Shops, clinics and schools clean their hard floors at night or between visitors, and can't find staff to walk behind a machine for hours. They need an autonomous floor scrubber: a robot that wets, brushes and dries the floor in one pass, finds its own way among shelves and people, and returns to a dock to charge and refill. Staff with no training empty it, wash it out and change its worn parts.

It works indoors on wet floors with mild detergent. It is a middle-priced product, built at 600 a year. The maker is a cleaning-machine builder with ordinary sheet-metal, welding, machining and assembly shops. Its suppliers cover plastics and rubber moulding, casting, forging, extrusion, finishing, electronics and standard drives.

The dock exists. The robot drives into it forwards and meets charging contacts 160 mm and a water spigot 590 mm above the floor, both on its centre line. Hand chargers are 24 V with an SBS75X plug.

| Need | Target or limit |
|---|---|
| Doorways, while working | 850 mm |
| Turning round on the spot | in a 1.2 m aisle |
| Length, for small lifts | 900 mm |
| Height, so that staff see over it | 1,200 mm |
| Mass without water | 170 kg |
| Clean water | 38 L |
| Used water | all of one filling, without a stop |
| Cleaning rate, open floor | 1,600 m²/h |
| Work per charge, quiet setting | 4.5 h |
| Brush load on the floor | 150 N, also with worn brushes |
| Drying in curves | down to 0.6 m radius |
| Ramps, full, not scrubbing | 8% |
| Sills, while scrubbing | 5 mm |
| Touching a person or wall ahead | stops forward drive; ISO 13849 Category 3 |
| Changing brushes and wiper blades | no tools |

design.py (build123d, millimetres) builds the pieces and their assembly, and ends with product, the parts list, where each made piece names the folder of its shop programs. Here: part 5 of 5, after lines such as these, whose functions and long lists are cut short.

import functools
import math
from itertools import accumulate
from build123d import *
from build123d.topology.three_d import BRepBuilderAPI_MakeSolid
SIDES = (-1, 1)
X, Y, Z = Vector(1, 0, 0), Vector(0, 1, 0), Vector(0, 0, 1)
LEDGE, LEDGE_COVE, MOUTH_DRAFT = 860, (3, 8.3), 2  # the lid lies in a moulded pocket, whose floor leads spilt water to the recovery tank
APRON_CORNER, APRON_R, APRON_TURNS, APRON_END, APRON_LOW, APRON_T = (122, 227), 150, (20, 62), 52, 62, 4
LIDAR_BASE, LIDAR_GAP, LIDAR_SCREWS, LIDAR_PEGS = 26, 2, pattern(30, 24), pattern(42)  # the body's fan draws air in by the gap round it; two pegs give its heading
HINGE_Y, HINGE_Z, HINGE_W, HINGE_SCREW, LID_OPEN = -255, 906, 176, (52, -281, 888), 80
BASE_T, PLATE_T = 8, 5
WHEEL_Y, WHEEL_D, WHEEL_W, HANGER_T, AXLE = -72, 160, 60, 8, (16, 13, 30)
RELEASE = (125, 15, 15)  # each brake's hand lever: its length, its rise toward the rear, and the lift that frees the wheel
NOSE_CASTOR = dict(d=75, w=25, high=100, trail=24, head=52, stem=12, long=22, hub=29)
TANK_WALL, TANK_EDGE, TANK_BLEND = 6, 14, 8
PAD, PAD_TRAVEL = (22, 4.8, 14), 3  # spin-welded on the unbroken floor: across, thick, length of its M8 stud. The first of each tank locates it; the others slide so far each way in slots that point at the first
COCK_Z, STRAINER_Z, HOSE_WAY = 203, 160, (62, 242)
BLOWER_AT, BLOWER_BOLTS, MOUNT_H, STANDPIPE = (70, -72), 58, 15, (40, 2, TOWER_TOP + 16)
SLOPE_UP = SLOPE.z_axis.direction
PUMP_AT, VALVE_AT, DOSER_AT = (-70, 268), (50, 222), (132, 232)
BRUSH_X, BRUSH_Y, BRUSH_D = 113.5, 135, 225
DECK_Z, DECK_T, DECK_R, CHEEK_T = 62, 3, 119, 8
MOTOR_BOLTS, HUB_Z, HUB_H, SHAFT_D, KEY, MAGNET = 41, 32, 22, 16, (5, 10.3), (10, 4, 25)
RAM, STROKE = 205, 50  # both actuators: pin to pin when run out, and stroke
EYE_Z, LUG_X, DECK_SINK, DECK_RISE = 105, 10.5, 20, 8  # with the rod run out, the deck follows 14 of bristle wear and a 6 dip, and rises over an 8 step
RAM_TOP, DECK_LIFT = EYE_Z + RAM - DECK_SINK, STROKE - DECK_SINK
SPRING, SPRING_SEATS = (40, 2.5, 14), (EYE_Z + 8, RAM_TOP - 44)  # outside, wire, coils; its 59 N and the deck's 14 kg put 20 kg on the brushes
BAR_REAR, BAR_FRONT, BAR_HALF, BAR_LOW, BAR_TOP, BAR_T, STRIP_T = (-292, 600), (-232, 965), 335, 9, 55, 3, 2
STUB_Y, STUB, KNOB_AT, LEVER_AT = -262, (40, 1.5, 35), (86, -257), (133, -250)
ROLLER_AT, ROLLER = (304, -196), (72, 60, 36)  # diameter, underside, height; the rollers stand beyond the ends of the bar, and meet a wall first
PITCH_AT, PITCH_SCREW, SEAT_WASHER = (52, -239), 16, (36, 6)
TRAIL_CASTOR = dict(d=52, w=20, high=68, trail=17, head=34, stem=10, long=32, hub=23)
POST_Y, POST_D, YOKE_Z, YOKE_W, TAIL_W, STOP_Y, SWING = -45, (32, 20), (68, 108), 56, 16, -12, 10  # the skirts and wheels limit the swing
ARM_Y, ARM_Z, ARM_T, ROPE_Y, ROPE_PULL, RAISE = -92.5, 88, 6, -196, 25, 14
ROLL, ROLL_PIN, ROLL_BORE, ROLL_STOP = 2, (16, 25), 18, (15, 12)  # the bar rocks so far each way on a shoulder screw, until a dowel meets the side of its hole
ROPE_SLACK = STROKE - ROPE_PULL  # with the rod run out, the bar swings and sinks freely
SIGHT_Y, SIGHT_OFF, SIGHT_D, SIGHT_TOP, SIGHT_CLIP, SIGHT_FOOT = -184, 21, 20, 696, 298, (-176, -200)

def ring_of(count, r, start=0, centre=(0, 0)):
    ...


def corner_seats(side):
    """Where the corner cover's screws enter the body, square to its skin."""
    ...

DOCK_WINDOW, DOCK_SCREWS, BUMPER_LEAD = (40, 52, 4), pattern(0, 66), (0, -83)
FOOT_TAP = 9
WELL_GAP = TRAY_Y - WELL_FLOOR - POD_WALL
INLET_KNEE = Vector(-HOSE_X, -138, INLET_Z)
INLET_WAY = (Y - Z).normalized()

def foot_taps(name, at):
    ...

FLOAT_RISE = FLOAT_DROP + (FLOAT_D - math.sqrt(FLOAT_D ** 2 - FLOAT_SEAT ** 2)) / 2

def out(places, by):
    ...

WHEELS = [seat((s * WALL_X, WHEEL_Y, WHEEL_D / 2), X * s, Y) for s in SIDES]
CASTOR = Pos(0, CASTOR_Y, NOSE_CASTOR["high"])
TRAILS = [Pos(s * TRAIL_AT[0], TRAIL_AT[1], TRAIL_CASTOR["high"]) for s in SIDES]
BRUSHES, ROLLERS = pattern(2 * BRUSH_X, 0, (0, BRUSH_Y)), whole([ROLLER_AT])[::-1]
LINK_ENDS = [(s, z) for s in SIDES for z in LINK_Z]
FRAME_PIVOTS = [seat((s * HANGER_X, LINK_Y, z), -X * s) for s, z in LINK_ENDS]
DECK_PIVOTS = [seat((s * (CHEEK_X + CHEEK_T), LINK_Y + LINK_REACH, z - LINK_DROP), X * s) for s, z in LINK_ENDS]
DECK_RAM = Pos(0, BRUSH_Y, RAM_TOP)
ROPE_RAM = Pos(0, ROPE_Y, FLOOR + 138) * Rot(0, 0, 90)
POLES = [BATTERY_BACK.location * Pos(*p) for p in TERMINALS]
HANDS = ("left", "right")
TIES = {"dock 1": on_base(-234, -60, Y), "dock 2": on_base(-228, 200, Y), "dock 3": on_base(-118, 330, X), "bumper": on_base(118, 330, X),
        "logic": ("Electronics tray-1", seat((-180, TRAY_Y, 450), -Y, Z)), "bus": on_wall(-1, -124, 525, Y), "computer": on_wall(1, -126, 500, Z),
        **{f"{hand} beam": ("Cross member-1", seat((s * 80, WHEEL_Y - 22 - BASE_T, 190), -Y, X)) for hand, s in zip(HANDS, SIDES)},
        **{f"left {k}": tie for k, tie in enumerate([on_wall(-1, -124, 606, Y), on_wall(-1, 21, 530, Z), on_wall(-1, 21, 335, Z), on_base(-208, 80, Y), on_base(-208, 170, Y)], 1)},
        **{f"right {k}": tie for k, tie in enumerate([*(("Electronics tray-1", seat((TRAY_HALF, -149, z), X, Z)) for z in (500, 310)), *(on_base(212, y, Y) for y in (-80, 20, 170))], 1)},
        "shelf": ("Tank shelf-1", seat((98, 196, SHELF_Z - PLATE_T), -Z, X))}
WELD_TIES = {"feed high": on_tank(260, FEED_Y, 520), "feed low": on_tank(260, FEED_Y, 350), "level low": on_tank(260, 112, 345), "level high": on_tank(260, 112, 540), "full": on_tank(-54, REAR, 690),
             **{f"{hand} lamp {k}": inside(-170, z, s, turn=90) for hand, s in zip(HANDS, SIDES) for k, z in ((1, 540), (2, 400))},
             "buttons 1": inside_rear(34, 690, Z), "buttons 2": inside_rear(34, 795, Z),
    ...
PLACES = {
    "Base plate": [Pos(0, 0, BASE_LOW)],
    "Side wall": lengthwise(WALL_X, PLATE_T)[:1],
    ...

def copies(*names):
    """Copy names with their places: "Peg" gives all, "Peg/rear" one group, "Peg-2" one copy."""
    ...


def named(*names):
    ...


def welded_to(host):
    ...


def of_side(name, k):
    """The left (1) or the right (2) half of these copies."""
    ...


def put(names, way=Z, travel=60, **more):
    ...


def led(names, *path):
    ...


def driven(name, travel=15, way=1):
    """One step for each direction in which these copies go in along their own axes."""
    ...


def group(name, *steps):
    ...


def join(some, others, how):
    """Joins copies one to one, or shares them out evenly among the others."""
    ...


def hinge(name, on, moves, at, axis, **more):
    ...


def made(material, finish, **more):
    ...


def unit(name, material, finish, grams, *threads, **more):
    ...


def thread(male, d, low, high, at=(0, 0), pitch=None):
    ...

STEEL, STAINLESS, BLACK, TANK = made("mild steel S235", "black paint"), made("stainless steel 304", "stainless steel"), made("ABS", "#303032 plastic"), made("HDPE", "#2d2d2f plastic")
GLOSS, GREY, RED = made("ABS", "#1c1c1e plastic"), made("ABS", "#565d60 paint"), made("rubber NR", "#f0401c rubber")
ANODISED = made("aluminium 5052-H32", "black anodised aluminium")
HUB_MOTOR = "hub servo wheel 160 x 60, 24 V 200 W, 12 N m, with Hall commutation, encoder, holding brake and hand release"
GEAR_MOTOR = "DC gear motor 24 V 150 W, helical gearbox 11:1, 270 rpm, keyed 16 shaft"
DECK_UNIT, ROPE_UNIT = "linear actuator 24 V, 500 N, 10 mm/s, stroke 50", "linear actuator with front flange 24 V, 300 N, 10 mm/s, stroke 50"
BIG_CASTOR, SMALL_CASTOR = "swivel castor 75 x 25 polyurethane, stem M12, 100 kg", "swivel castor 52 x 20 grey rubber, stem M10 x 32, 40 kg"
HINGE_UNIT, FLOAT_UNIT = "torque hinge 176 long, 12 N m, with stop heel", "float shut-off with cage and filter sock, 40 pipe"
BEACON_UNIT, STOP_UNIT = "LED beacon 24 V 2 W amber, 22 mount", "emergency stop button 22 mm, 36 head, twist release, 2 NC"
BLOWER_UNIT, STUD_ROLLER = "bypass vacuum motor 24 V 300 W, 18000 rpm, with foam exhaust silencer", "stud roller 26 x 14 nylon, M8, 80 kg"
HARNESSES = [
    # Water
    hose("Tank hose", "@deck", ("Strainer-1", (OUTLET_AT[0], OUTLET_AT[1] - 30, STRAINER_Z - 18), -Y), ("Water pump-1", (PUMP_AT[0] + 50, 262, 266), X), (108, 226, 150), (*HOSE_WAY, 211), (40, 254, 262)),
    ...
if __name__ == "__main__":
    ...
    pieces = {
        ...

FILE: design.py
        "Centring guide": STEEL,
        "Castor stool": STEEL,
        "Actuator lug": STEEL,
        "Swing post": made("stainless steel 304", "black paint"),
        "Apron post": STEEL,
        "Apron": made("mild steel S235", "#303032 paint"),
        "Screw cup": STEEL,
        "Bumper": unit("safety edge 26 x 15 with 8k2 end resistor and sealed M8 plug, self-adhesive", "rubber", "black rubber", 320),
        "Bumper cap": unit("end cap for safety edge 26 x 15", "TPE", "black plastic", 9),
        "Dock contacts": unit("docking contact block, 2 poles, 30 A, with blocking diode", "copper and acetal", "black plastic", 120, *(thread(False, 5, -APRON_T - 0.15, -13, p) for p in DOCK_SCREWS)),
        "Wheel stator": unit(HUB_MOTOR, "steel", "steel", 2900, thread(True, 16, -HANGER_T, -AXLE[2])),
        "Wheel rotor": unit(HUB_MOTOR, "aluminium", "dark grey paint", 1700),
        "Wheel tyre": unit(HUB_MOTOR, "polyurethane", "#505052 plastic", 480),
        "Brake lever": unit(HUB_MOTOR, "steel", "black paint", 60),
        "Axle nut": {"bought": "ISO7040 M16"},
        "Anti-tip stud": unit(STUD_ROLLER, "stainless steel", "stainless steel", 18, thread(True, 8, 0, -HANGER_T)),
        "Anti-tip roller": unit(STUD_ROLLER, "PA6", "black plastic", 7),
        "Nose castor head": unit(BIG_CASTOR, "steel", "zinc steel", 110, thread(True, 12, 0, NOSE_CASTOR["long"])),
        "Nose castor fork": unit(BIG_CASTOR, "steel", "zinc steel", 110),
        "Nose castor wheel": unit(BIG_CASTOR, "polyurethane", "grey plastic", 130),
        "Castor nut": {"bought": "ISO7040 M12"},
        "Deck plate": STAINLESS,
        "Deck rim": STAINLESS,
        "Splash guard": made("rubber EPDM", "black rubber"),
        "Deck cheek": STAINLESS,
        "Deck lug": STAINLESS,
        "Deck link": STAINLESS,
        "Pivot bush": unit("flanged polymer plain bearing 10 x 12", "acetal", "black plastic", 1),
        "Pivot screw": unit("stainless shoulder screw 10 x 10, M8", "stainless steel", "stainless steel", 17, thread(True, 8, 0, -8)),
        "Brush motor": unit(GEAR_MOTOR, "steel", "black paint", 4000, *(thread(False, 6, 0, 14, p) for p in ring_of(4, MOTOR_BOLTS, 45))),
        "Brush shaft": unit(GEAR_MOTOR, "stainless steel", "steel", 160, thread(False, 6, HUB_Z - DECK_Z - DECK_T, HUB_Z - DECK_Z - DECK_T + 16)),
        "Brush hub": made("aluminium 6061-T6", "aluminium"),
        "Magnet": {"bought": "MAGNET 10x4"},
        "Hub washer": unit("stainless penny washer 6.4 x 24", "stainless steel", "stainless steel", 5),
        "Brush": unit("disc brush 225, nylon tufts, with steel coupling ring", "PP and steel", "#c8c8c0 plastic", 850),
        "Deck actuator": unit(DECK_UNIT, "aluminium", "aluminium", 800),
        "Deck actuator rod": unit(DECK_UNIT, "stainless steel", "chrome", 220),
        "Deck spring": unit("compression spring 2.5 x 40, ground ends, free length 253, 0.49 N/mm", "stainless spring steel", "stainless steel", 65),
        "Clevis pin": unit("hardened clevis pin 6 x 34 with groove", "steel", "zinc steel", 8),
        "E-clip": {"bought": "DIN6799 5"},
        "Nozzle": unit("push-in stem elbow for 6 tube", "acetal", "black plastic", 8),
        "Water tee": unit("push-in tee for 6 tube, with mounting stem", "acetal", "black plastic", 10),
        "Swing yoke": made("aluminium 6061-T6", "aluminium"),
        "Yoke bush": unit("flanged polymer plain bearing 20 x 23", "acetal", "black plastic", 3),
        "Roll block": made("aluminium 6061-T6", "aluminium"),
        "Roll bush": unit("flanged polymer plain bearing 16 x 18", "acetal", "black plastic", 1.5),
        "Roll screw": unit("stainless shoulder screw 16 x 25, M12", "stainless steel", "stainless steel", 85, thread(True, 12, 0, -18)),
        "Roll dowel": {"bought": "ISO2338 6x20", **STAINLESS},
        "Wide washer": unit("stainless penny washer 8.4 x 28", "stainless steel", "stainless steel", 9),
        "Post screw": {"bought": "ISO7380 M8x16", **STAINLESS},
        "Squeegee arm": STEEL,
        "Arm cheek": STEEL,
        "Eye bolt": unit("stainless eye bolt M6", "stainless steel", "stainless steel", 10, thread(True, 6, 0, -ARM_T)),
        "Squeegee actuator": unit(ROPE_UNIT, "aluminium", "aluminium", 800),
        "Squeegee actuator rod": unit(ROPE_UNIT, "stainless steel", "chrome", 220),
        "Bar top": STAINLESS,
        "Bar rear strip": STAINLESS,
        "Bar front strip": STAINLESS,
        "Suction stub": STAINLESS,
        "Lever bridge": STAINLESS,
        "Castor bracket": STAINLESS,
        "Roller post": STAINLESS,
        "Weld stud": unit("stainless weld stud M8 x 25", "stainless steel 304", "stainless steel", 10, thread(True, 8, 0, 25)),
        "Blade carrier": made("acetal (POM)", "black plastic"),
        "Peg": {"bought": "ISO2338 5x10", **STAINLESS},
        "Rear blade": RED,
        "Front blade": RED,
        "Clamping lever": unit("flat clamping lever M8 x 45, 60 long", "zinc", "chrome", 70, thread(True, 8, 0, -45)),
        "Arm knob": unit("round knob 30 with M8 bush", "PA6", "black plastic", 20, thread(False, 8, 0, 15)),
        "Spherical washer": unit("stainless two-part spherical washer 8.4 x 36, 4 degrees", "stainless steel", "blackened steel", 38),
        "Pitch screw": unit("stainless knurled thumb screw M6 x 16", "stainless steel", "blackened steel", 28, thread(True, 6, 0, PITCH_SCREW)),
        "Pitch nut": {"bought": "ISO4035 M6", **STAINLESS},
        "Bubble level": unit("round bubble level 18 x 12", "acrylic", "#6fb44a plastic", 3),
        "Tip roller": made("acetal (POM)", "#b4b7b8 plastic"),
        "Dome nut": {"bought": "DIN1587 M8", "finish": "chrome"},
        "Squeegee castor head": unit(SMALL_CASTOR, "steel", "zinc steel", 48, thread(True, 10, 0, TRAIL_CASTOR["long"])),
        "Squeegee castor fork": unit(SMALL_CASTOR, "steel", "zinc steel", 57),
        "Squeegee castor wheel": unit(SMALL_CASTOR, "rubber", "#bcbcbc plastic", 36),
        "Jam nut": {"bought": "ISO4035 M10", **STAINLESS},
        "Castor knob": unit("star knob 38 with M10 bush", "PA6", "black plastic", 28, thread(False, 10, 0, 19)),
        "Clean tank": TANK,
        "Recovery tank": TANK,
        "Tank pad": unit("spin-weld pad 22 with stainless M8 stud", "HDPE", "black plastic", 10, thread(True, 8, PAD[1], PAD[1] + PAD[2])),
        "Tank washer": unit("stainless penny washer 8.4 x 36", "stainless steel", "stainless steel", 15),
        "Tank cushion": unit("soft sponge ring 80 x 150 x 12", "EPDM foam", "black rubber", 18),
        "Tank nut": {"bought": "ISO7040 M8"},
        "Tank insert": unit("closed-end knurled brass insert M6 for plastics", "brass", "brass", 5, thread(False, 6, 0, -9.5)),
        "Tank boss": unit("spin-weld socket boss for 25 pipe", "HDPE", "black plastic", 8),
        "Outlet pipe": TANK,
        "Overflow pipe": TANK,
        "Stop cock": unit("ball cock, 25 push-fit with grab ring to M20", "PP", "black plastic", 50, thread(True, 20, STRAINER_Z - COCK_Z, STRAINER_Z - COCK_Z - 10, pitch=1.5)),
        "Strainer": unit("water strainer 50 mesh with screw bowl, M20 to 6 tube", "PP", "clear", 90, thread(False, 20, 0, -12, pitch=1.5)),
        "Tank elbow": unit("spin-weld tank elbow for 6 tube", "HDPE", "black plastic", 8),
        "Level elbow": unit("spin-weld tank elbow for 12 tube", "HDPE", "black plastic", 12),
        "Detergent reservoir": unit("reservoir 1.1 L, 80 x 242, with bottom outlet for 6 tube", "HDPE", "white plastic", 100),
        "Well collar": unit("pipe sealing collar 80 x 90", "rubber EPDM", "black rubber", 40),
        "Filler cap": unit("vented push-in filler cap 60", "rubber EPDM", "black rubber", 26),
        "Level switch": unit("tank level switch, side entry 16", "PP", "white plastic", 25),
        "Full switch": unit("tank level switch, side entry M16 x 1.5, with O-ring", "PP", "white plastic", 25, thread(True, 16, 0, -16, pitch=1.5)),
        "Switch boss": unit("spin-weld boss M16 x 1.5", "HDPE", "black plastic", 8, thread(False, 16, -TANK_WALL, 9, pitch=1.5)),
        "Spill valve": unit("normally open umbrella valve 26 for a 14 hole, shuts at 5 mbar", "silicone", "black rubber", 2),
        "Inlet grommet": unit("tank grommet 46 x 54", "rubber EPDM", "black rubber", 14),
        "Tank grommet": unit("tank grommet 16 x 25", "rubber EPDM", "black rubber", 5),
        "Fill coupling": unit("snap-in docking water coupling with check valve", "acetal", "black plastic", 45),
        "Standpipe grommet": unit("tank grommet 40 x 48", "rubber EPDM", "black rubber", 12),
        "Standpipe": made("PVC", "grey plastic"),
        "Float cage": unit(FLOAT_UNIT, "PP", "black plastic", 110),
        "Float ball": unit(FLOAT_UNIT, "PP", "white plastic", 30),
        "Debris basket": unit("stainless mesh debris basket", "stainless steel", "stainless steel", 160),
        "Blower": unit(BLOWER_UNIT, "steel", "zinc steel", 2400),
        "Blower impeller": unit(BLOWER_UNIT, "aluminium", "aluminium", 110),
        "Rubber mount": unit("rubber mount 15 x 15, M5 stud and M5 thread", "steel and rubber", "black rubber", 9, thread(False, 5, 0, 6), thread(True, 5, MOUNT_H, MOUNT_H + PLATE_T)),
        "Water pump": unit("diaphragm water pump with flow meter, 24 V 20 W, 1.5 L/min", "steel", "black paint", 600, *(thread(False, 5, 0, FOOT_TAP, p) for p in foot_taps("pump", PUMP_AT))),
        "Water valve": unit("solenoid water valve 24 V 5 W, normally closed", "brass", "brass", 220, *(thread(False, 5, 0, FOOT_TAP, p) for p in foot_taps("valve", VALVE_AT))),
        "Detergent doser": unit("peristaltic dosing pump 24 V 5 W", "PP and steel", "white plastic", 150, *(thread(False, 5, 0, FOOT_TAP, p) for p in foot_taps("doser", DOSER_AT))),
        "Battery": unit("LiFePO4 battery 24 V 70 Ah with BMS protection, thermistor and CAN port", "steel", "#27415f paint", 18000, *({**thread(False, 8, 0, 0), "from": list(p.position), "to": list(p.position + Y * 14)} for p in POLES)),
        "Battery stool": STEEL,
        "Battery frame": STEEL,
        "Battery strap": STEEL,
        "Battery door": STEEL,
        "Battery pad": unit("self-adhesive sponge pad 80 x 100 x 3", "EPDM foam", "black rubber", 4),
        "Electronics tray": made("aluminium 5052-H32", "aluminium"),
        "Drip shield": made("aluminium 5052-H32", "aluminium"),
        "Shield screw": {"bought": "ISO7380 M4x6", **STAINLESS},
        "Standoff": {"bought": "STANDOFF M3x12"},
        "Clinch nut": {"bought": "CLINCH M5"},
        "Control board": made("FR4", "green"),
        "Board screw": {"bought": "ISO7380 M3x6"},
        "Contactor": unit("two-pole DC contactor 100 A, coil 24 V", "PA6", "black plastic", 420),
        "Main fuse": unit("battery terminal fuse 70 A, M8", "PA6 and copper", "red plastic", 20, thread(True, 8, 0, -10)),
        "Terminal bolt": {"bought": "ISO4017 M8x12"},
        "Fuse block": unit("split-bus fuse block with negative bus: fuses 40 A, 3 x 30 A, 5 A and 1 A", "PA6", "black plastic", 260),
        "Edge relay": unit("safety edge relay 24 V 2 W for 8k2 edges, ISO 13849 category 3", "PA6", "#e0c020 plastic", 70),
        "Wheel drive": unit("dual servo drive 24 V 2 x 15 A, 30 A peak, CANopen", "aluminium", "black paint", 550),
        "Computer": unit("navigation computer 32 TOPS with IMU, 4G and Wi-Fi, 24 V 40 W", "aluminium", "aluminium", 1100),
        "Fan": unit("fan 80 x 25 with guard, 24 V 3 W, 70 m3/h, IP55", "PBT", "black plastic", 90),
        "Fan screw": {"bought": "ISO7380 M4x30"},
        "Tie mount": unit("self-adhesive cable tie mount 14 x 14", "PA6", "black plastic", 0.6),
        "Weld mount": unit("weld-on cable tie mount 20 x 20", "HDPE", "black plastic", 0.7),
        "Lead grommet": unit("open cable grommet 27 x 32", "rubber EPDM", "black rubber", 4),
        "Push mount": unit("push-in cable tie mount 14 x 14 for a 5 hole", "PA6", "black plastic", 0.7),
        "Pillar": unit("hexagon pillar M5 x 80, male and female", "steel", "zinc steel", 32, thread(True, 5, 0, -6), thread(False, 5, WELL_GAP, WELL_GAP - 12)),
        "Body": TANK,
        "Insert": {"bought": "INSERT M5x6"},
        "Left panel": GREY,
        "Right panel": GREY,
        "Status lamp": unit("LED marker lamp 24 V 1 W blue, 62 x 24", "PC", "#62dcf8 plastic", 18),
        "Left corner cover": BLACK,
        "Right corner cover": BLACK,
        "Left skirt": BLACK,
        "Right skirt": BLACK,
        "Skirt bracket": made("aluminium 5052-H32", "aluminium"),
        "Skirt stay": made("aluminium 5052-H32", "aluminium"),
        "Skirt block": BLACK,
        "Rear cover": BLACK,
        "Cover spacer": unit("nylon spacer 10 x 5.4 x 21", "PA6", "black plastic", 2),
        "Switch well": BLACK,
        "Isolator": unit("battery isolator switch 100 A, 22 mount", "PA6", "#c8140f plastic", 130, thread(True, 22, 0, -36)),
        "Charge socket": unit("charging connector SBS75X, 2 poles and 2 pilot contacts, panel mount", "PC", "#b8b8b8 plastic", 50),
        "Rear pod": GLOSS,
        "Left pod": made("ABS", "#48484a plastic"),
        "Right pod": made("ABS", "#48484a plastic"),
        "Depth camera": unit("depth camera module USB 5 V 2 W", "aluminium", "black plastic", 30),
        "Camera bracket": ANODISED,
        "Rear camera bracket": ANODISED,
        "Sensor screw": {"bought": "ISO7380 M3x12", **STAINLESS},
        "Nose camera": unit("depth camera in hooded case, USB 5 V 3 W", "ABS", "#303032 plastic", 160),
        "Mast screw": {"bought": "TAPPING 4.8x13"},
        "Pod screw": {"bought": "TAPPING 4.2x16"},
        "Left mast shell": GLOSS,
        "Right mast shell": GLOSS,
        "Mast spine": ANODISED,
        "Mast plate": STEEL,
        "Lidar": unit("3D lidar 32 beams, Ethernet with power, 8 W", "aluminium", "#38383c plastic", 260, *(thread(False, 3, LIDAR_BASE, LIDAR_BASE - 9, p) for p in LIDAR_SCREWS)),
        "Rear plate": made("stainless steel 304", "#8a8a8c paint"),
        "Nose cover": BLACK,
        "Handle button": unit("sealed snap-in push button 16 mm, yellow", "PA6", "#e8e23c plastic", 12),
        "Suction hose": unit("corrugated suction hose 44 x 54", "TPE", "#262628 plastic", 330),
        "Squeegee cuff": unit("hose cuff elbow 40 x 46", "PVC", "#303032 plastic", 75),
        "Inlet elbow": unit("pipe elbow 40 x 46, long leg", "PVC", "#303032 plastic", 105),
        "Inlet bend": unit("socket bend 45 degrees for 46 pipe", "PVC", "#303032 plastic", 35),
        "Drain spigot": unit("spin-weld spigot for 32 hose", "HDPE", "black plastic", 15),
        "Exhaust hose": unit("formed air hose 30 x 34", "rubber EPDM", "black rubber", 110),
        "Hose clamp": unit("spring band hose clip 34", "stainless spring steel", "stainless steel", 8, flexible=True),
        "Drain hose": unit("corrugated drain hose 30 x 39", "TPE", "#262628 plastic", 320),
        "Drain cuff": unit("drain hose pinch cuff 32", "rubber EPDM", "#303032 plastic", 55),
        "Drain cap": unit("push-in cup plug 32", "PP", "#303032 plastic", 4),
        "Drain clip": unit("spring hose clip 39", "spring steel", "black paint", 30),
        "Level tube": unit("clear silicone tube 13 x 20", "silicone", "#8c92a0 plastic", 110, tube=SIGHT_D),
        "Tube clip": unit("spring tube clip 20", "stainless steel", "stainless steel", 12),
        "Vent elbow": unit("flanged elbow, 14 barb to 6 push-in", "PA6", "black plastic", 10),
        "Stem elbow": unit("plug-in elbow, 6 stem to 6 tube", "acetal", "black plastic", 3),
        "Foot elbow": unit("snap-in bulkhead elbow, 14 barb to 12 push-in", "PA6", "black plastic", 10),
        "Lid": TANK,
        "Tank seal": unit("push-on edge seal with 16 hollow bulb, for a 6 wall", "rubber EPDM", "black rubber", 190),
        "Tank cover": made("acrylic", "clear"),
        "Cover seal": unit("self-adhesive hollow sponge seal with lip, 16 x 14", "EPDM foam", "black rubber", 55),
        "Cover pad": unit("self-adhesive soft foam pad 50 x 50 x 16, 3 kPa", "EPDM foam", "black rubber", 4),
        "Lid buffer": unit("push-in rubber buffer 14 x 5 for a 6 hole", "rubber EPDM", "black rubber", 1.2),
        "Hinge leaf": unit(HINGE_UNIT, "steel", "black paint", 140),
        "Hinge flap": unit(HINGE_UNIT, "steel", "black paint", 220),
        "Hinge boot": made("rubber EPDM", "black rubber"),
        "Console": BLACK,
        "Console seal": unit("self-adhesive closed-cell sponge strip 4 x 3", "EPDM foam", "black rubber", 3),
        "Display": unit("touch screen 10.1 inch, USB-C, 6 W", "glass", "#17171b plastic", 520),
        "Beacon base": unit(BEACON_UNIT, "PC", "black plastic", 30, thread(True, 22, 0, -30)),
        "Beacon lens": unit(BEACON_UNIT, "PC", "#f0a018 plastic", 35),
        "Stop button": unit(STOP_UNIT, "zinc", "chrome", 60, thread(True, 22, 0, -34)),
        "Stop button head": unit(STOP_UNIT, "PC", "#e8281c plastic", 12),
        "Stop ring": unit("yellow backing ring 22 x 50 for a stop button", "PC", "#eee24a plastic", 1.5),
        "Console switch": unit("stainless panel switch 22 mm", "stainless steel", "chrome", 35, thread(True, 22, 0, -30)),
        "Key switch": unit("stainless key switch 22 mm, one contact", "stainless steel", "chrome", 40, thread(True, 22, 0, -30)),
        "Panel nut": unit("panel nut M22 x 1", "brass", "chrome", 7, thread(False, 22, 0, 4)),
        "Grip cup": BLACK,
        "Lid grip": made("aluminium 6061-T6", "aluminium"),
        "Grip spacer": unit("nylon spacer 4.4 x 12 x 11", "PA6", "black plastic", 1.3),
        "Grip screw": {"bought": "ISO4017 M4x45"},
        "Lever sleeve": STAINLESS,
        "Nut plate": STEEL,
        "Screw M5x8": {"bought": "ISO7380 M5x8", "finish": "blackened steel"},
        "Screw M5x10": {"bought": "ISO7380 M5x10", "finish": "blackened steel"},
        "Screw M5x16": {"bought": "ISO7380 M5x16", "finish": "blackened steel"},
        "Screw M5x20": {"bought": "ISO7380 M5x20", "finish": "blackened steel"},
        "Screw M5x30": {"bought": "ISO7380 M5x30"},
        "Screw M6x12": {"bought": "ISO7380 M6x12", **STAINLESS},
        "Screw M6x16": {"bought": "ISO7380 M6x16", **STAINLESS},
    }

    bodies = {"frame": [], "impeller": ["Blower impeller-1"], "float": ["Float ball-1"], "nose fork": ["Nose castor fork-1"], "nose wheel": ["Nose castor wheel-1"],
              "deck": named("Deck plate", "Deck rim", "Splash guard", "Deck cheek", "Deck lug", "Deck spring", "Brush motor", "Screw M6x12/motors", "Pivot screw/deck", "Nozzle", "Water tee", "Clevis pin-2", "E-clip-2"),
              **{f"link {k}": [f"Deck link-{k}", f"Pivot bush-{k}", f"Pivot bush-{k + 4}"] for k in (1, 2, 3, 4)},
              "deck actuator": ["Deck actuator-1"], "deck rod": ["Deck actuator rod-1"], "squeegee rod": ["Squeegee actuator rod-1"],
              "yoke": named("Swing yoke", "Yoke bush", "Roll screw", "Roll dowel"), "roll block": named("Roll block", "Roll bush", "Pivot screw/arm"),
              "squeegee": named("Squeegee arm", "Arm cheek", "Pivot bush/arm", "Eye bolt", "Bar top", "Bar rear strip", "Bar front strip", "Suction stub", "Lever sleeve", "Lever bridge", "Castor bracket", "Roller post", "Weld stud", "Blade carrier", "Peg", "Rear blade",
                                "Front blade", "Clamping lever", "Arm knob", "Spherical washer", "Pitch screw", "Pitch nut", "Wide washer/rollers", "Dome nut", "Squeegee castor head", "Jam nut", "Castor knob", "Squeegee cuff", "Bubble level"),
              "lid": named("Lid", "Panel nut/console", "Hinge flap", "Console", "Console seal", "Display", "Beacon base", "Beacon lens", "Stop button", "Stop button head", "Stop ring", "Key switch", "Console switch", "Grip cup", "Lid grip", "Grip spacer", "Grip screw", "Insert/lid", "Push mount/lid", "Nut plate/lid", "Screw M5x16/flap", "Screw M5x8/console")}
    joints = [hinge("nose swivel", "frame", "nose fork", CASTOR.position, Z),
              hinge("nose wheel", "nose fork", "nose wheel", PLACES["Nose castor wheel"][0].position, -X),
              *(hinge(f"link {k}", "frame", f"link {k}", p.position, X) for k, p in enumerate(FRAME_PIVOTS, 1)),
              hinge("deck level", "link 1", "deck", DECK_PIVOTS[0].position, X),
              hinge("deck actuator", "frame", "deck actuator", DECK_RAM.position, X),
              hinge("deck lift", "deck actuator", "deck rod", DECK_RAM.position - Z * 120, Z, type="slide", range=[-DECK_SINK, DECK_LIFT]),
              hinge("squeegee lift", "frame", "squeegee rod", ROPE_RAM.position - Z * 120, Z, type="slide", range=[-ROPE_SLACK, ROPE_PULL]),
              hinge("squeegee swing", "frame", "yoke", (0, POST_Y, ARM_Z), Z, range=[-SWING, SWING], holds_by="load"),  # it swings freely, and the drag of the blades centres it
              hinge("squeegee roll", "yoke", "roll block", (0, ARM_Y, ARM_Z), Y, range=[-ROLL, ROLL], holds_by="load", after={"squeegee lift": ROPE_PULL}),  # the floor sets it, through the two castors: over a level one it rocks only when lifted
              hinge("squeegee arm", "roll block", "squeegee", (0, ARM_Y, ARM_Z), -X, range=[0, RAISE]),
              hinge("blower", "frame", "impeller", out(PLACES["Blower"], -50)[0].position, SLOPE_UP),
              hinge("float", "frame", "float", PLACES["Float ball"][0].position, SLOPE_UP, type="slide", range=[0, FLOAT_RISE], holds_by="load"),
              hinge("lid", "frame", "lid", (0, HINGE_Y, HINGE_Z), X, range=[0, LID_OPEN], holds_by=["Hinge leaf-1", "Hinge flap-1"])]
    for k, hand in enumerate(HANDS, 1):
        bodies |= {f"{hand} wheel": [f"Wheel rotor-{k}", f"Wheel tyre-{k}"], f"{hand} roller": [f"Tip roller-{k}"], f"{hand} anti-tip": [f"Anti-tip roller-{k}"], f"{hand} brake lever": [f"Brake lever-{k}"],
                   f"{hand} castor fork": [f"Squeegee castor fork-{k}"], f"{hand} castor wheel": [f"Squeegee castor wheel-{k}"],
                   f"{hand} brush": [f"Brush shaft-{k}", f"Brush hub-{k}", f"Hub washer-{k}", f"Brush-{k}", named("Screw M6x12/hubs")[k - 1], *named("Magnet")[3 * k - 3:3 * k]]}
        joints += [hinge(f"{hand} wheel", "frame", f"{hand} wheel", WHEELS[k - 1].position, -X),
                   hinge(f"{hand} anti-tip", "frame", f"{hand} anti-tip", out(PLACES["Anti-tip roller"], 8)[k - 1].position, -X),
                   hinge(f"{hand} brake release", "frame", f"{hand} brake lever", PLACES["Brake lever"][k - 1].position, -X, range=[0, RELEASE[2]], holds_by=[f"Wheel stator-{k}", f"Brake lever-{k}"]),
                   hinge(f"{hand} brush", "deck", f"{hand} brush", (*BRUSHES[k - 1], DECK_Z), Z * SIDES[k - 1]),
                   hinge(f"{hand} roller", "squeegee", f"{hand} roller", (*ROLLERS[k - 1], ROLLER[1] + 20), Z),
                   hinge(f"{hand} castor swivel", "squeegee", f"{hand} castor fork", TRAILS[k - 1].position, Z),
                   hinge(f"{hand} castor wheel", f"{hand} castor fork", f"{hand} castor wheel", PLACES["Squeegee castor wheel"][k - 1].position, -X)]

    product = {
        "name": "Autonomous floor scrubber",
        "yearly": 600,
        "pieces": {name: entry if "bought" in entry else {"folder": name.lower().replace(" ", "_"), **entry} for name, entry in pieces.items()},
        "bodies": bodies,
        "joins": [
            # MIG fillet welds on the frame and apron, TIG on the stainless deck and squeegee bar
            *join("Side wall, Door wall, Bulkhead, Battery stool, Wheel hanger, Cross member, Swing stop, Centring guide, Castor stool, Swing post, Apron post", "Base plate", "weld"), *join("Battery frame", "Battery stool", "weld"),
            *join("Side wall, Door wall, Actuator lug", "Tank shelf", "weld"), *join("Side wall, Door wall, Bulkhead", "Top shelf", "weld"), *join("Wheel hanger", "Cross member", "weld"),
            *join("Screw cup", "Apron", "weld"), *join("Arm cheek", "Squeegee arm", "weld"), *join("Deck rim, Deck cheek, Deck lug", "Deck plate", "weld"),
            *join("Bar rear strip, Bar front strip, Suction stub, Lever sleeve, Lever bridge, Castor bracket, Roller post, Weld stud", "Bar top", "weld"),
            # spin welds on the tanks, and socket welds in their bosses
            *join("Tank boss, Level elbow, Tank elbow, Tank pad/clean", "Clean tank", "weld"), *join("Drain spigot, Switch boss, Tank pad/recovery", "Recovery tank", "weld"), *join("Outlet pipe, Overflow pipe", "Tank boss", "weld"),
            *([mount, host, "weld"] for mount, (host, _) in zip(named("Weld mount"), WELD_TIES.values())),  # with a hot iron
            *join("Pivot bush/frame", "Deck link", "press"), *join("Pivot bush/deck", "Deck link", "press"), *join("Pivot bush/arm", "Arm cheek", "press"),
            *join("Yoke bush, Roll dowel", "Swing yoke", "press"), *join("Roll bush", "Roll block", "press"), *join("Peg", "Blade carrier", "press"),  # flanges keep all bushes in, and the bar's strips the pegs
            *join("Tank grommet", "Clean tank", "press"), *join("Fill coupling, Level switch", "Tank grommet", "press"),
            *join("Spill valve, Standpipe grommet, Inlet grommet", "Recovery tank", "press"),
            *join("Standpipe grommet, Float cage, Blower", "Standpipe", "press"), *join("Inlet grommet, Inlet bend, Suction hose", "Inlet elbow", "press"), *join("Debris basket", "Inlet bend", "press"),
            *join("Well collar", "Recovery tank", "press"), *(row for ring in ("Well collar", "Tank cushion", "Filler cap") for row in join(ring, "Clean tank, Detergent reservoir", "press")),
            *join("Stop cock", "Outlet pipe", "press"), *join("Stem elbow", "Vent elbow", "press"), *join("Drain cap", "Drain cuff", "press"), *join("Cover seal", "Recovery tank", "rests"),
            *join("Squeegee cuff", "Suction stub", "press"), *join("Drain spigot, Drain cuff", "Drain hose", "press"), *join("Exhaust hose", "Blower", "press"),
            *join("Hose clamp", "Drain hose, Exhaust hose", "clamp"),
            *join("Vent elbow, Foot elbow", "Level tube", "press"), *join("Lead grommet", "Base plate", "press"), *join("Standoff, Clinch nut", "Electronics tray", "press"),
            *join("Tank insert, Insert/body", "Body", "press"), *join("Insert/lid", "Lid", "press"), *join("Insert/skirts", "Skirt block", "press"),  # knurled inserts, melted in with a hot tip
            *join("Tank seal", "Body", "press"), *join("Nozzle, Water tee", "Deck plate", "snap"), *join("Foot elbow", "Base plate", "snap"),
            *join("Push mount/body, Handle button, Vent elbow, Fill coupling, Lid buffer, Hinge boot", "Body", "snap"), *join("Push mount/lid", "Lid", "snap"),
            *join("E-clip", "Clevis pin", "snap"), *join("Magnet", "Brush", "magnet"),  # the magnets pull on a steel ring, which is drawn as one with the brush
            # solvent cement between ABS pieces, acrylic tape or epoxy elsewhere
            *([mount, host, "glue"] for mount, (host, _) in zip(named("Tie mount"), TIES.values())),
            *join("Magnet", "Brush hub", "glue"), *join("Splash guard", "Deck rim", "glue"), *join("Bumper", "Apron", "glue"), *join("Display, Console seal", "Console", "glue"), *join("Beacon lens", "Beacon base", "glue"),
            *join("Status lamp", "Left panel, Right panel", "glue"), *join("Skirt block", "Left skirt, Right skirt", "glue"),
            *join("Cover seal, Cover pad", "Tank cover", "glue"), *join("Battery pad", "Battery door", "glue"), *join("Nose cover", "Right mast shell", "glue"), *join("Bubble level", "Bar top", "glue")],
        "joints": joints,
        "loops": [*({"between": [f"link {k}", "deck"], "at": list(DECK_PIVOTS[k - 1].position), "axis": list(X)} for k in (2, 3, 4)),
                  {"between": ["deck rod", "deck"], "at": [0, BRUSH_Y, EYE_Z], "axis": list(X)}],  # the pin lifts at the top of its slot, and runs free in it once the brushes stand on the floor
        "springs": [{"copy": "Deck spring-1", "from": ["deck", [0, BRUSH_Y, SPRING_SEATS[0]]], "to": ["deck actuator", [0, BRUSH_Y, SPRING_SEATS[1]]]}],
        "stops": [*({"joint": "squeegee swing", "at": s * SWING, "between": ["Swing yoke-1", "Swing stop-1"]} for s in SIDES),
                  *({"joint": "squeegee roll", "at": s * ROLL, "between": ["Roll block-1", "Roll dowel-1"]} for s in SIDES),
                  *({"joint": "float", "at": rise, "between": ["Float ball-1", "Float cage-1"]} for rise in (0, FLOAT_RISE)),
                  {"joint": "lid", "at": LID_OPEN, "between": ["Hinge flap-1", "Hinge leaf-1"]}, {"joint": "lid", "at": 0, "between": ["Lid-1", "Lid buffer-1"]}],
        "couples": [{"follows": "squeegee arm", "drive": "squeegee lift", "ratio": RAISE / ROPE_PULL, "cable": True}],  # the rope only pulls: below 0 it hangs slack, and its ratio changes a little along the arc
        "slings": [["Suction hose-1", "frame", "squeegee"]],  # the corrugated hose is pushed on at both ends, and bends and stretches between them
        # Rails, all from the 24 V LiFePO4 battery, by its 70 A terminal fuse, the isolator and the fuse block; 51 A with all at full power. No minus is switched.
        #   MOTORS+, 48 A, goes through both poles of the contactor in series and back to the fuse block (Contactor feed), where it parts:
        #     WHEELS+, 19 A and 39 A for seconds, slow 30 A fuse (Drive feed); +24VM, 29 A, 40 A fuse (Board feed), with its fused branch +24VA for pump, valve, doser and lifts.
        #   +24V, 3.6 A, 5 A fuse, always on (Logic feed; it returns by the Board feed's minus): computer, lamps, stop circuit, one fan, and the board's +12V and +3V3. The other fan has a 1 A fuse (Fan leads).
        #   The computer gives 5 V to cameras and screen, and feeds the lidar. CHARGE+ and DOCK+, 26 A, come from the socket and the dock contacts (Charge leads, Dock leads).
        # Loads and inputs: driver (cable)
        #   wheel motors with brakes, Hall sensors, encoders and thermistors: Wheel drive (Left wheel, Right wheel), led by CAN and enabled from J4 (Drive bus)
        #   brush motors: MOSFETs at J5 and J6 (Left side, Right side); blower: MOSFET at J7 (Blower leads)
        #   deck and squeegee actuators: H-bridges at J10 and J11 (Right side, Squeegee lift); pump, flow pulse and valve: J9 (Left side)
        #   doser, and the clean tank's empty and filled switches: J10 (Right side); the recovery tank's full switch: J13; handle buttons: J15; status lamps: J16 and J17
        #   bumper: Edge relay (Right side), which also trips on a broken or shorted lead, at J3; stop button, beacon, start and key switch: J14 (Console)
        #   The stop button carries the contactor's coil (J8, Coil leads) and the drive's enable (STOPPED): it cuts MOTORS+, and the brakes close. Without power, a lever at each wheel frees its brake.
        #   The edge relay carries the drive's forward enable (GUARDED): a touch stops the wheels and leaves only reverse, so the robot backs off by itself. The key only tells the board to drive by hand, and leaves the relay in force.
        #   the battery's charge, current and temperature: CAN at J18 (Battery bus); the charge socket's pilot contacts 3 and 4, which the charger's plug links to bar driving: J19 (Charger pilot)
        #   cameras, lidar and screen: Computer (their own leads), fed and on the CAN bus by J12, with the fan above it (Computer feed)
        "cables": [{"d": 3, "finish": "stainless steel", "through": [["squeegee rod", [0, ROPE_Y, ROPE_RAM.position.Z - RAM + ROPE_SLACK], [0, 0, -1]], ["squeegee", [0, ROPE_Y, BAR_TOP + ARM_T + 14], [0, 0, -1]]]}],
        "harnesses": HARNESSES,
        "rolls": {"along": list(Y), "wheels": [*([f"{hand} wheel", f"Wheel tyre-{k}"] for k, hand in enumerate(HANDS, 1)), ["nose wheel", "Nose castor wheel-1"],
                                               *([f"{hand} castor wheel", f"Squeegee castor wheel-{k}"] for k, hand in enumerate(HANDS, 1))]},
        "drives": [*({"joint": f"{hand} wheel", "by": [f"Wheel stator-{k}", f"Wheel rotor-{k}"], "rated": 12, "peak": 25, "speed": 860, "brake": True} for k, hand in enumerate(HANDS, 1)),
                   *({"joint": f"{hand} brush", "by": [f"Brush motor-{k}", f"Brush shaft-{k}"], "rated": 4, "peak": 8, "speed": 1620} for k, hand in enumerate(HANDS, 1)),
                   {"joint": "blower", "by": ["Blower-1", "Blower impeller-1"], "rated": 0.13, "peak": 0.3, "speed": 108000},
                   {"joint": "deck lift", "by": ["Deck actuator-1", "Deck actuator rod-1"], "rated": 500, "peak": 600, "speed": 10, "brake": True},  # both lifts hold by a self-locking screw, not by a brake
                   {"joint": "squeegee lift", "by": ["Squeegee actuator-1", "Squeegee actuator rod-1"], "rated": 300, "peak": 400, "speed": 10, "brake": True}],
        "tools": [{"on": "Clean tank-1", "at": [0, 180, 460], "payload_kg": 38}],
        "carries": [{"on": ["Tank shelf-1"], "newtons": 380}],
        "order": [
            # frame; hub, pivot and post screws, the eye bolt and all screws on deck and blower go in with thread locker
            put("Base plate"), put("Swing post, Wheel hanger, Swing stop, Centring guide, Castor stool, Apron post", -Z), put("Cross member", -Z), put("Battery stool"), put("Battery frame"), put("Side wall, Door wall"), put("Bulkhead", Z, 420),
            group("shelf", put("Tank shelf"), put("Actuator lug", -Z)), put("@shelf", Y, 330), put("Top shelf"),
            # water, tanks and blower
            led("Water valve", Z * 30, Y * 200), put("Water pump", Y, 200), put("Screw M5x16/valve, Screw M5x16/pump", -Z, 20), put("Foot elbow", -Z, 30), led("Lead grommet-1", -Z * 20, -X * 80), led("Lead grommet-2", -Z * 20, Y * 80),
            group("clean tank", put("Clean tank"), put("Tank pad/clean, Tank boss, Level elbow", -Z), put("Outlet pipe, Overflow pipe", -Z, 340), *driven("Tank elbow"), *driven(welded_to("Clean tank")), *driven("Tank grommet")),
            put("@clean tank", Z, 450), *(led(washer, -Z * 35, Y * 12, X * math.copysign(150, place.position.X)) for washer, place in copies("Tank washer/clean").items()), *driven("Tank nut/clean", 260),
            put("Stop cock", -Z), put("Strainer", -Z), led("Detergent doser", Z * 12, X * 200), *driven("Screw M5x16/doser", 20), put("Detergent reservoir"), put("Tank cushion", Z, 260),
            group("recovery tank", put("Recovery tank"), *driven("Tank pad/recovery, Drain spigot, Switch boss, Spill valve", 30), *driven("Standpipe grommet", 60), put("Inlet grommet", -Y), put("Full switch", -Y), *driven(welded_to("Recovery tank"))),
            led("@recovery tank", SLOPE_UP * 6, Z * 270), put("Well collar"), put("Filler cap"), led("Tank washer/recovery", -SLOPE_UP * 60, -Y * 220), led("Tank nut/recovery", -SLOPE_UP * 190, -Y * 220),
            led("Rubber mount", -SLOPE_UP * 60, -Y * 220), led("Blower, Blower impeller", -SLOPE_UP * 40, -Y * 240), led("Screw M5x8/blower", -SLOPE_UP * 170, -Y * 220), *driven("Standpipe", 290), *driven("Float cage, Float ball", 200),
            # wheels
            group("nose castor", put("Nose castor head, Nose castor fork, Nose castor wheel")), put("@nose castor", -Z), put("Castor nut", Z, 25),
            *(step for k, s in enumerate(SIDES, 1) for step in (put(f"Wheel stator-{k}, Wheel rotor-{k}, Wheel tyre-{k}, Brake lever-{k}", -Z), put(f"Axle nut-{k}", -X * s, 25), put(f"Anti-tip stud-{k}, Anti-tip roller-{k}", -X * s, 25))),
            # scrub deck and squeegee arm
            group("deck", put("Deck plate"), put("Deck rim", -Z), put("Deck cheek, Deck lug"), put("Splash guard", -Z),
                  put("Deck spring"), put("Deck actuator, Deck actuator rod", Z, 180), put("Clevis pin-2", -X, 40), put("E-clip-2", Y, 130), put("Brush motor, Brush shaft"), *driven("Screw M6x12/motors"), put("Nozzle, Water tee"),
                  *(step for k in (1, 2) for step in (group(f"hub {k}", put(f"Brush hub-{k}"), put(", ".join(named("Magnet")[3 * k - 3:3 * k]), -Z)), put(f"@hub {k}", -Z))),
                  put("Hub washer", -Z), *driven("Screw M6x12/hubs"),
                  *(step for k, (s, _) in enumerate(LINK_ENDS, 1) for step in (group(f"link {k}", put(f"Deck link-{k}"), put(f"Pivot bush-{k}", X * s), put(f"Pivot bush-{k + 4}", -X * s)), put(f"@link {k}", X * s))),
                  *driven("Pivot screw/deck", 20)),
            put("@deck", -Z, 300), *driven("Pivot screw/frame", 20), led("Clevis pin-1", -X * 46, -Z * 25, -X * 250), led("E-clip-1", Y * 30, X * 20, -Z * 25, X * 260),
            group("arm", put("Swing yoke"), *driven("Yoke bush", 25, -1), put("Roll dowel", -Y), group("roll block", put("Roll block"), *driven("Roll bush", 20, -1)), put("@roll block", -Y), put("Roll screw", -Y),
                  group("arm bushes", put("Squeegee arm"), put("Arm cheek"), *driven("Pivot bush/arm", 12, -1), put("Eye bolt"),
                        *(step for k in (1, 2) for step in (group(f"pitch {k}", put(f"Pitch screw-{k}"), put(f"Pitch nut-{k}", -Z)), put(f"@pitch {k}")))),
                  put("@arm bushes", -Z), *driven("Pivot screw/arm", 20)),
            put("@arm", -Z), put("Wide washer/post", -Z), put("Post screw", -Z),
            # electrics
            put("Battery strap", -Y, 200), *driven("Screw M5x10/strap", 40),
            group("tray", put("Electronics tray"), put("Standoff, Clinch nut", Y, 20), put("Control board, Contactor, Fuse block, Edge relay", -Y), *driven("Board screw"), *driven("Screw M5x8/tray units"), put("Drip shield"), *driven("Shield screw")),
            led("@tray", -Y * 26, -X * 450), *driven("Screw M5x8/tray"), put("Wheel drive", -X), *driven("Screw M5x8/drive"),
            put("Squeegee actuator, Squeegee actuator rod", Z, 85), *driven("Screw M5x10/actuator"), put("Pillar", -Y), *driven("Tie mount", 60), *driven("Fan", 40), *driven("Fan screw", 35),
            {"put": ["Exhaust hose-1"], "in_place": "threaded"}, {"put": ["Hose clamp-2"], "in_place": "opened"},  # each clip rides on its hose, and is spread with pliers and slid home
            group("apron", put("Apron"), *driven("Screw cup", 20, -1), put("Bumper", Y), *driven("Bumper cap"), *driven("Screw M5x10/caps", 25), put("Dock contacts", -Y), *driven("Screw M5x10/dock")), put("@apron", Y, 200), *driven("Screw M6x12/apron", 25),
            # body
            group("body", put("Body"), *(step for mount, place in copies(*welded_to("Body").split(", ")).items() for step in driven(mount, 12 if place.position.Z > LEDGE else 200)),
                  put("Tank insert", -Z), led("Nut plate/body", -Z * 48, Y * 200, Z * 150), *driven("Screw M5x16/keepers", 20), *driven("Insert/body"), *driven("Handle button", 30),
                  *driven("Vent elbow"), *driven("Screw M5x10/vent"), *driven("Stem elbow", 200),
                  *driven("Camera bracket"), *driven("Left pod, Right pod", 60),
                  *driven("Pod screw/sides", 200), *driven("Depth camera-1, Depth camera-2", 16), *driven("Sensor screw/sides", 18), *driven("Push mount/body", 200), put("Nose camera", Y), *driven("Screw M5x10/nose", 50), put("Lid buffer"), led("Hinge boot", Y * 40, Z * 90), {"put": ["Tank seal-1"], "in_place": "wound"},  # the seal is a strip, pushed on round the throat and butt-glued
                  led("Mast plate", -Z * 100, -Y * 200, Z * 250), group("spine", put("Mast spine"), *driven("Lidar", 10, -1), *driven("Sensor screw/lidar")), put("@spine"), *driven("Screw M5x16/spine", 140),
                  put("Right mast shell", X), put("Left mast shell", -X), *driven("Mast screw", 70), *driven("Screw M5x20", 22),
                  put("Nose cover"), put("Rear plate", -Y), *driven("Screw M5x8/plate"), *driven("Drain clip"), *driven("Tube clip"), *driven("Screw M5x8/clips", 80)),
            put("@body", Z, 700), *driven("Screw M6x16/body", 20), *driven("Fill coupling", 60), put("Inlet elbow", -Y, 125),
            group("basket", put("Debris basket"), led("Inlet bend", Y * 14, Z * 80)), led("@basket", Y * 24, X * 30, Z * 220), group("tank cover", put("Tank cover"), put("Cover seal", -Z), put("Cover pad")), put("@tank cover", Z, 110),
            # the battery goes in as it is changed: through the side hatch, with its terminals reached from the rear hatch
            put("Battery", X, 430), group("door", put("Battery door"), put("Battery pad", -X), put("Computer", X), *driven("Screw M5x8/computer")), led("@door", X * 52, Y * 43 + Z * 16, X * 100), *driven("Screw M5x10/door", 100),
            put("Terminal bolt, Main fuse", -Y, 180), put("Level switch-1, Level switch-2", X, 100),
            group("switch well", put("Switch well"), put("Isolator, Charge socket", -Y, 100), *driven("Panel nut/well", 40)), put("@switch well", -Y, 90), *driven("Screw M5x8/well", 70), *driven("Screw M5x10/socket", 70),
            {"put": ["Drain hose-1"], "in_place": "threaded"}, {"put": ["Hose clamp-1"], "in_place": "opened"},
            # lid
            group("console", put("Console"), put("Console seal", -Z), put("Display", -Z), put("Stop ring"), put("Beacon base, Beacon lens, Stop button, Stop button head, Key switch, Console switch"), *driven("Panel nut/console", 40)),
            group("lid", put("Lid"), *driven("Insert/lid"), put("Grip spacer", Z, 80), put("Grip cup"), put("Lid grip"), put("Grip screw", -Z, 80), led("Push mount/lid", Z * 8, Y * 80, Z * 100), led("Nut plate/lid", Y * 28, Z * 17, Y * 90, Z * 100), put("Hinge leaf, Hinge flap", -Y), *driven("Screw M5x16/flap")),
            led("@lid", Y * 2, Z * 100), *driven("Screw M5x16/hinge"), put("@console"), *driven("Screw M5x8/console"),
            # covers
            *(step for k, (hand, s) in enumerate(zip(("Left", "Right"), SIDES), 1) for step in (
                group(f"panel {k}", put(f"{hand} panel"), put(f"Status lamp-{k}", X * s)), put(f"@panel {k}", X * s), *driven(f"Screw M5x10/{hand.lower()} panel"),
                put(f"{hand} corner cover", corner_seats(s)[0].z_axis.direction),
                group(f"skirt {k}", put(f"{hand} skirt"), *driven(of_side("Skirt block", k)), *driven(of_side("Insert/skirts", k)),
                      put(of_side("Skirt stay", k), -X * s), put(f"Skirt bracket-{k}", -X * s), *driven(of_side("Screw M5x10/blocks", k), 80)), put(f"@skirt {k}", X * s, 90))),
            *driven("Screw M5x10/corners"), *(led(screw, -Z * 20, -Y * 75 - X * math.copysign(25, place.position.X)) if place.position.Y < 0 else put(screw, -Z, 230) for screw, place in copies("Screw M5x10/skirts").items()),
            group("rear cover", put("Rear cover"), *driven("Rear camera bracket"), *driven("Rear pod", 40), *driven("Pod screw/rear", 50), *driven("Depth camera-3", 60), *driven("Sensor screw/rear", 40)),
            put("Cover spacer", -Y), put("@rear cover", -Y, 90), *driven("Screw M5x30", 35), *driven("Screw M6x16/cover", 20),
            # squeegee, hoses and brushes
            group("blades", put("Blade carrier"), *driven("Peg"), put("Rear blade", -Y, 20), put("Front blade", Y, 20)),
            group("squeegee", put("Bar top"), put("Bar rear strip", -Y), put("Bar front strip", Y), put("Lever sleeve"), put("Suction stub, Lever bridge, Castor bracket, Roller post, Weld stud"), put("Bubble level"), put("@blades", -Z), put("Clamping lever"),
                  put("Tip roller", Z, 70), put("Wide washer/rollers"), put("Dome nut"),
                  *(step for k in (1, 2) for step in (group(f"castor {k}", put(f"Squeegee castor head-{k}, Squeegee castor fork-{k}, Squeegee castor wheel-{k}"), put(f"Jam nut-{k}")), put(f"@castor {k}", -Z))), put("Castor knob"), put("Squeegee cuff")),
            put("@squeegee", -Y, 200), put("Spherical washer", Z, 22), put("Arm knob", Z, 18),
            *({"put": [hose], "in_place": "threaded"} for hose in named("Suction hose", "Level tube")), *driven("Drain cuff", 16), *driven("Drain cap", 18), put("Brush", -Z, 50)],
        "show": [{"light": True, "seconds": 0.3},
                 {"move": {"deck lift": DECK_LIFT, "squeegee lift": ROPE_PULL}, "seconds": 1},
                 {"move": {"deck lift": 0, "squeegee lift": 0}, "seconds": 1},
                 {"move": {"roll": 300, "left brush": 1080, "right brush": 1080, "blower": 3600, "squeegee swing": 8}, "seconds": 1.5, "steady": True},
                 {"move": {"roll": 600, "left brush": 2160, "right brush": 2160, "blower": 7200, "squeegee swing": 0}, "seconds": 1.5, "steady": True},
                 {"move": {"lid": LID_OPEN}, "seconds": 1}, {"move": {"lid": 0}, "seconds": 0.7}],
        "spec": {"size": [740, 810, 1075], "grams": 150000, "volts": 24, "watts": 375, "run_hours": 4.5,
                 "flows": [{"of": "air", "bar": 0.12, "in": [0, STUB_Y, BAR_TOP + 10], "out": list(INLET_KNEE + INLET_WAY * 20), "bore": 30}]},  # squeegee to recovery tank
    }
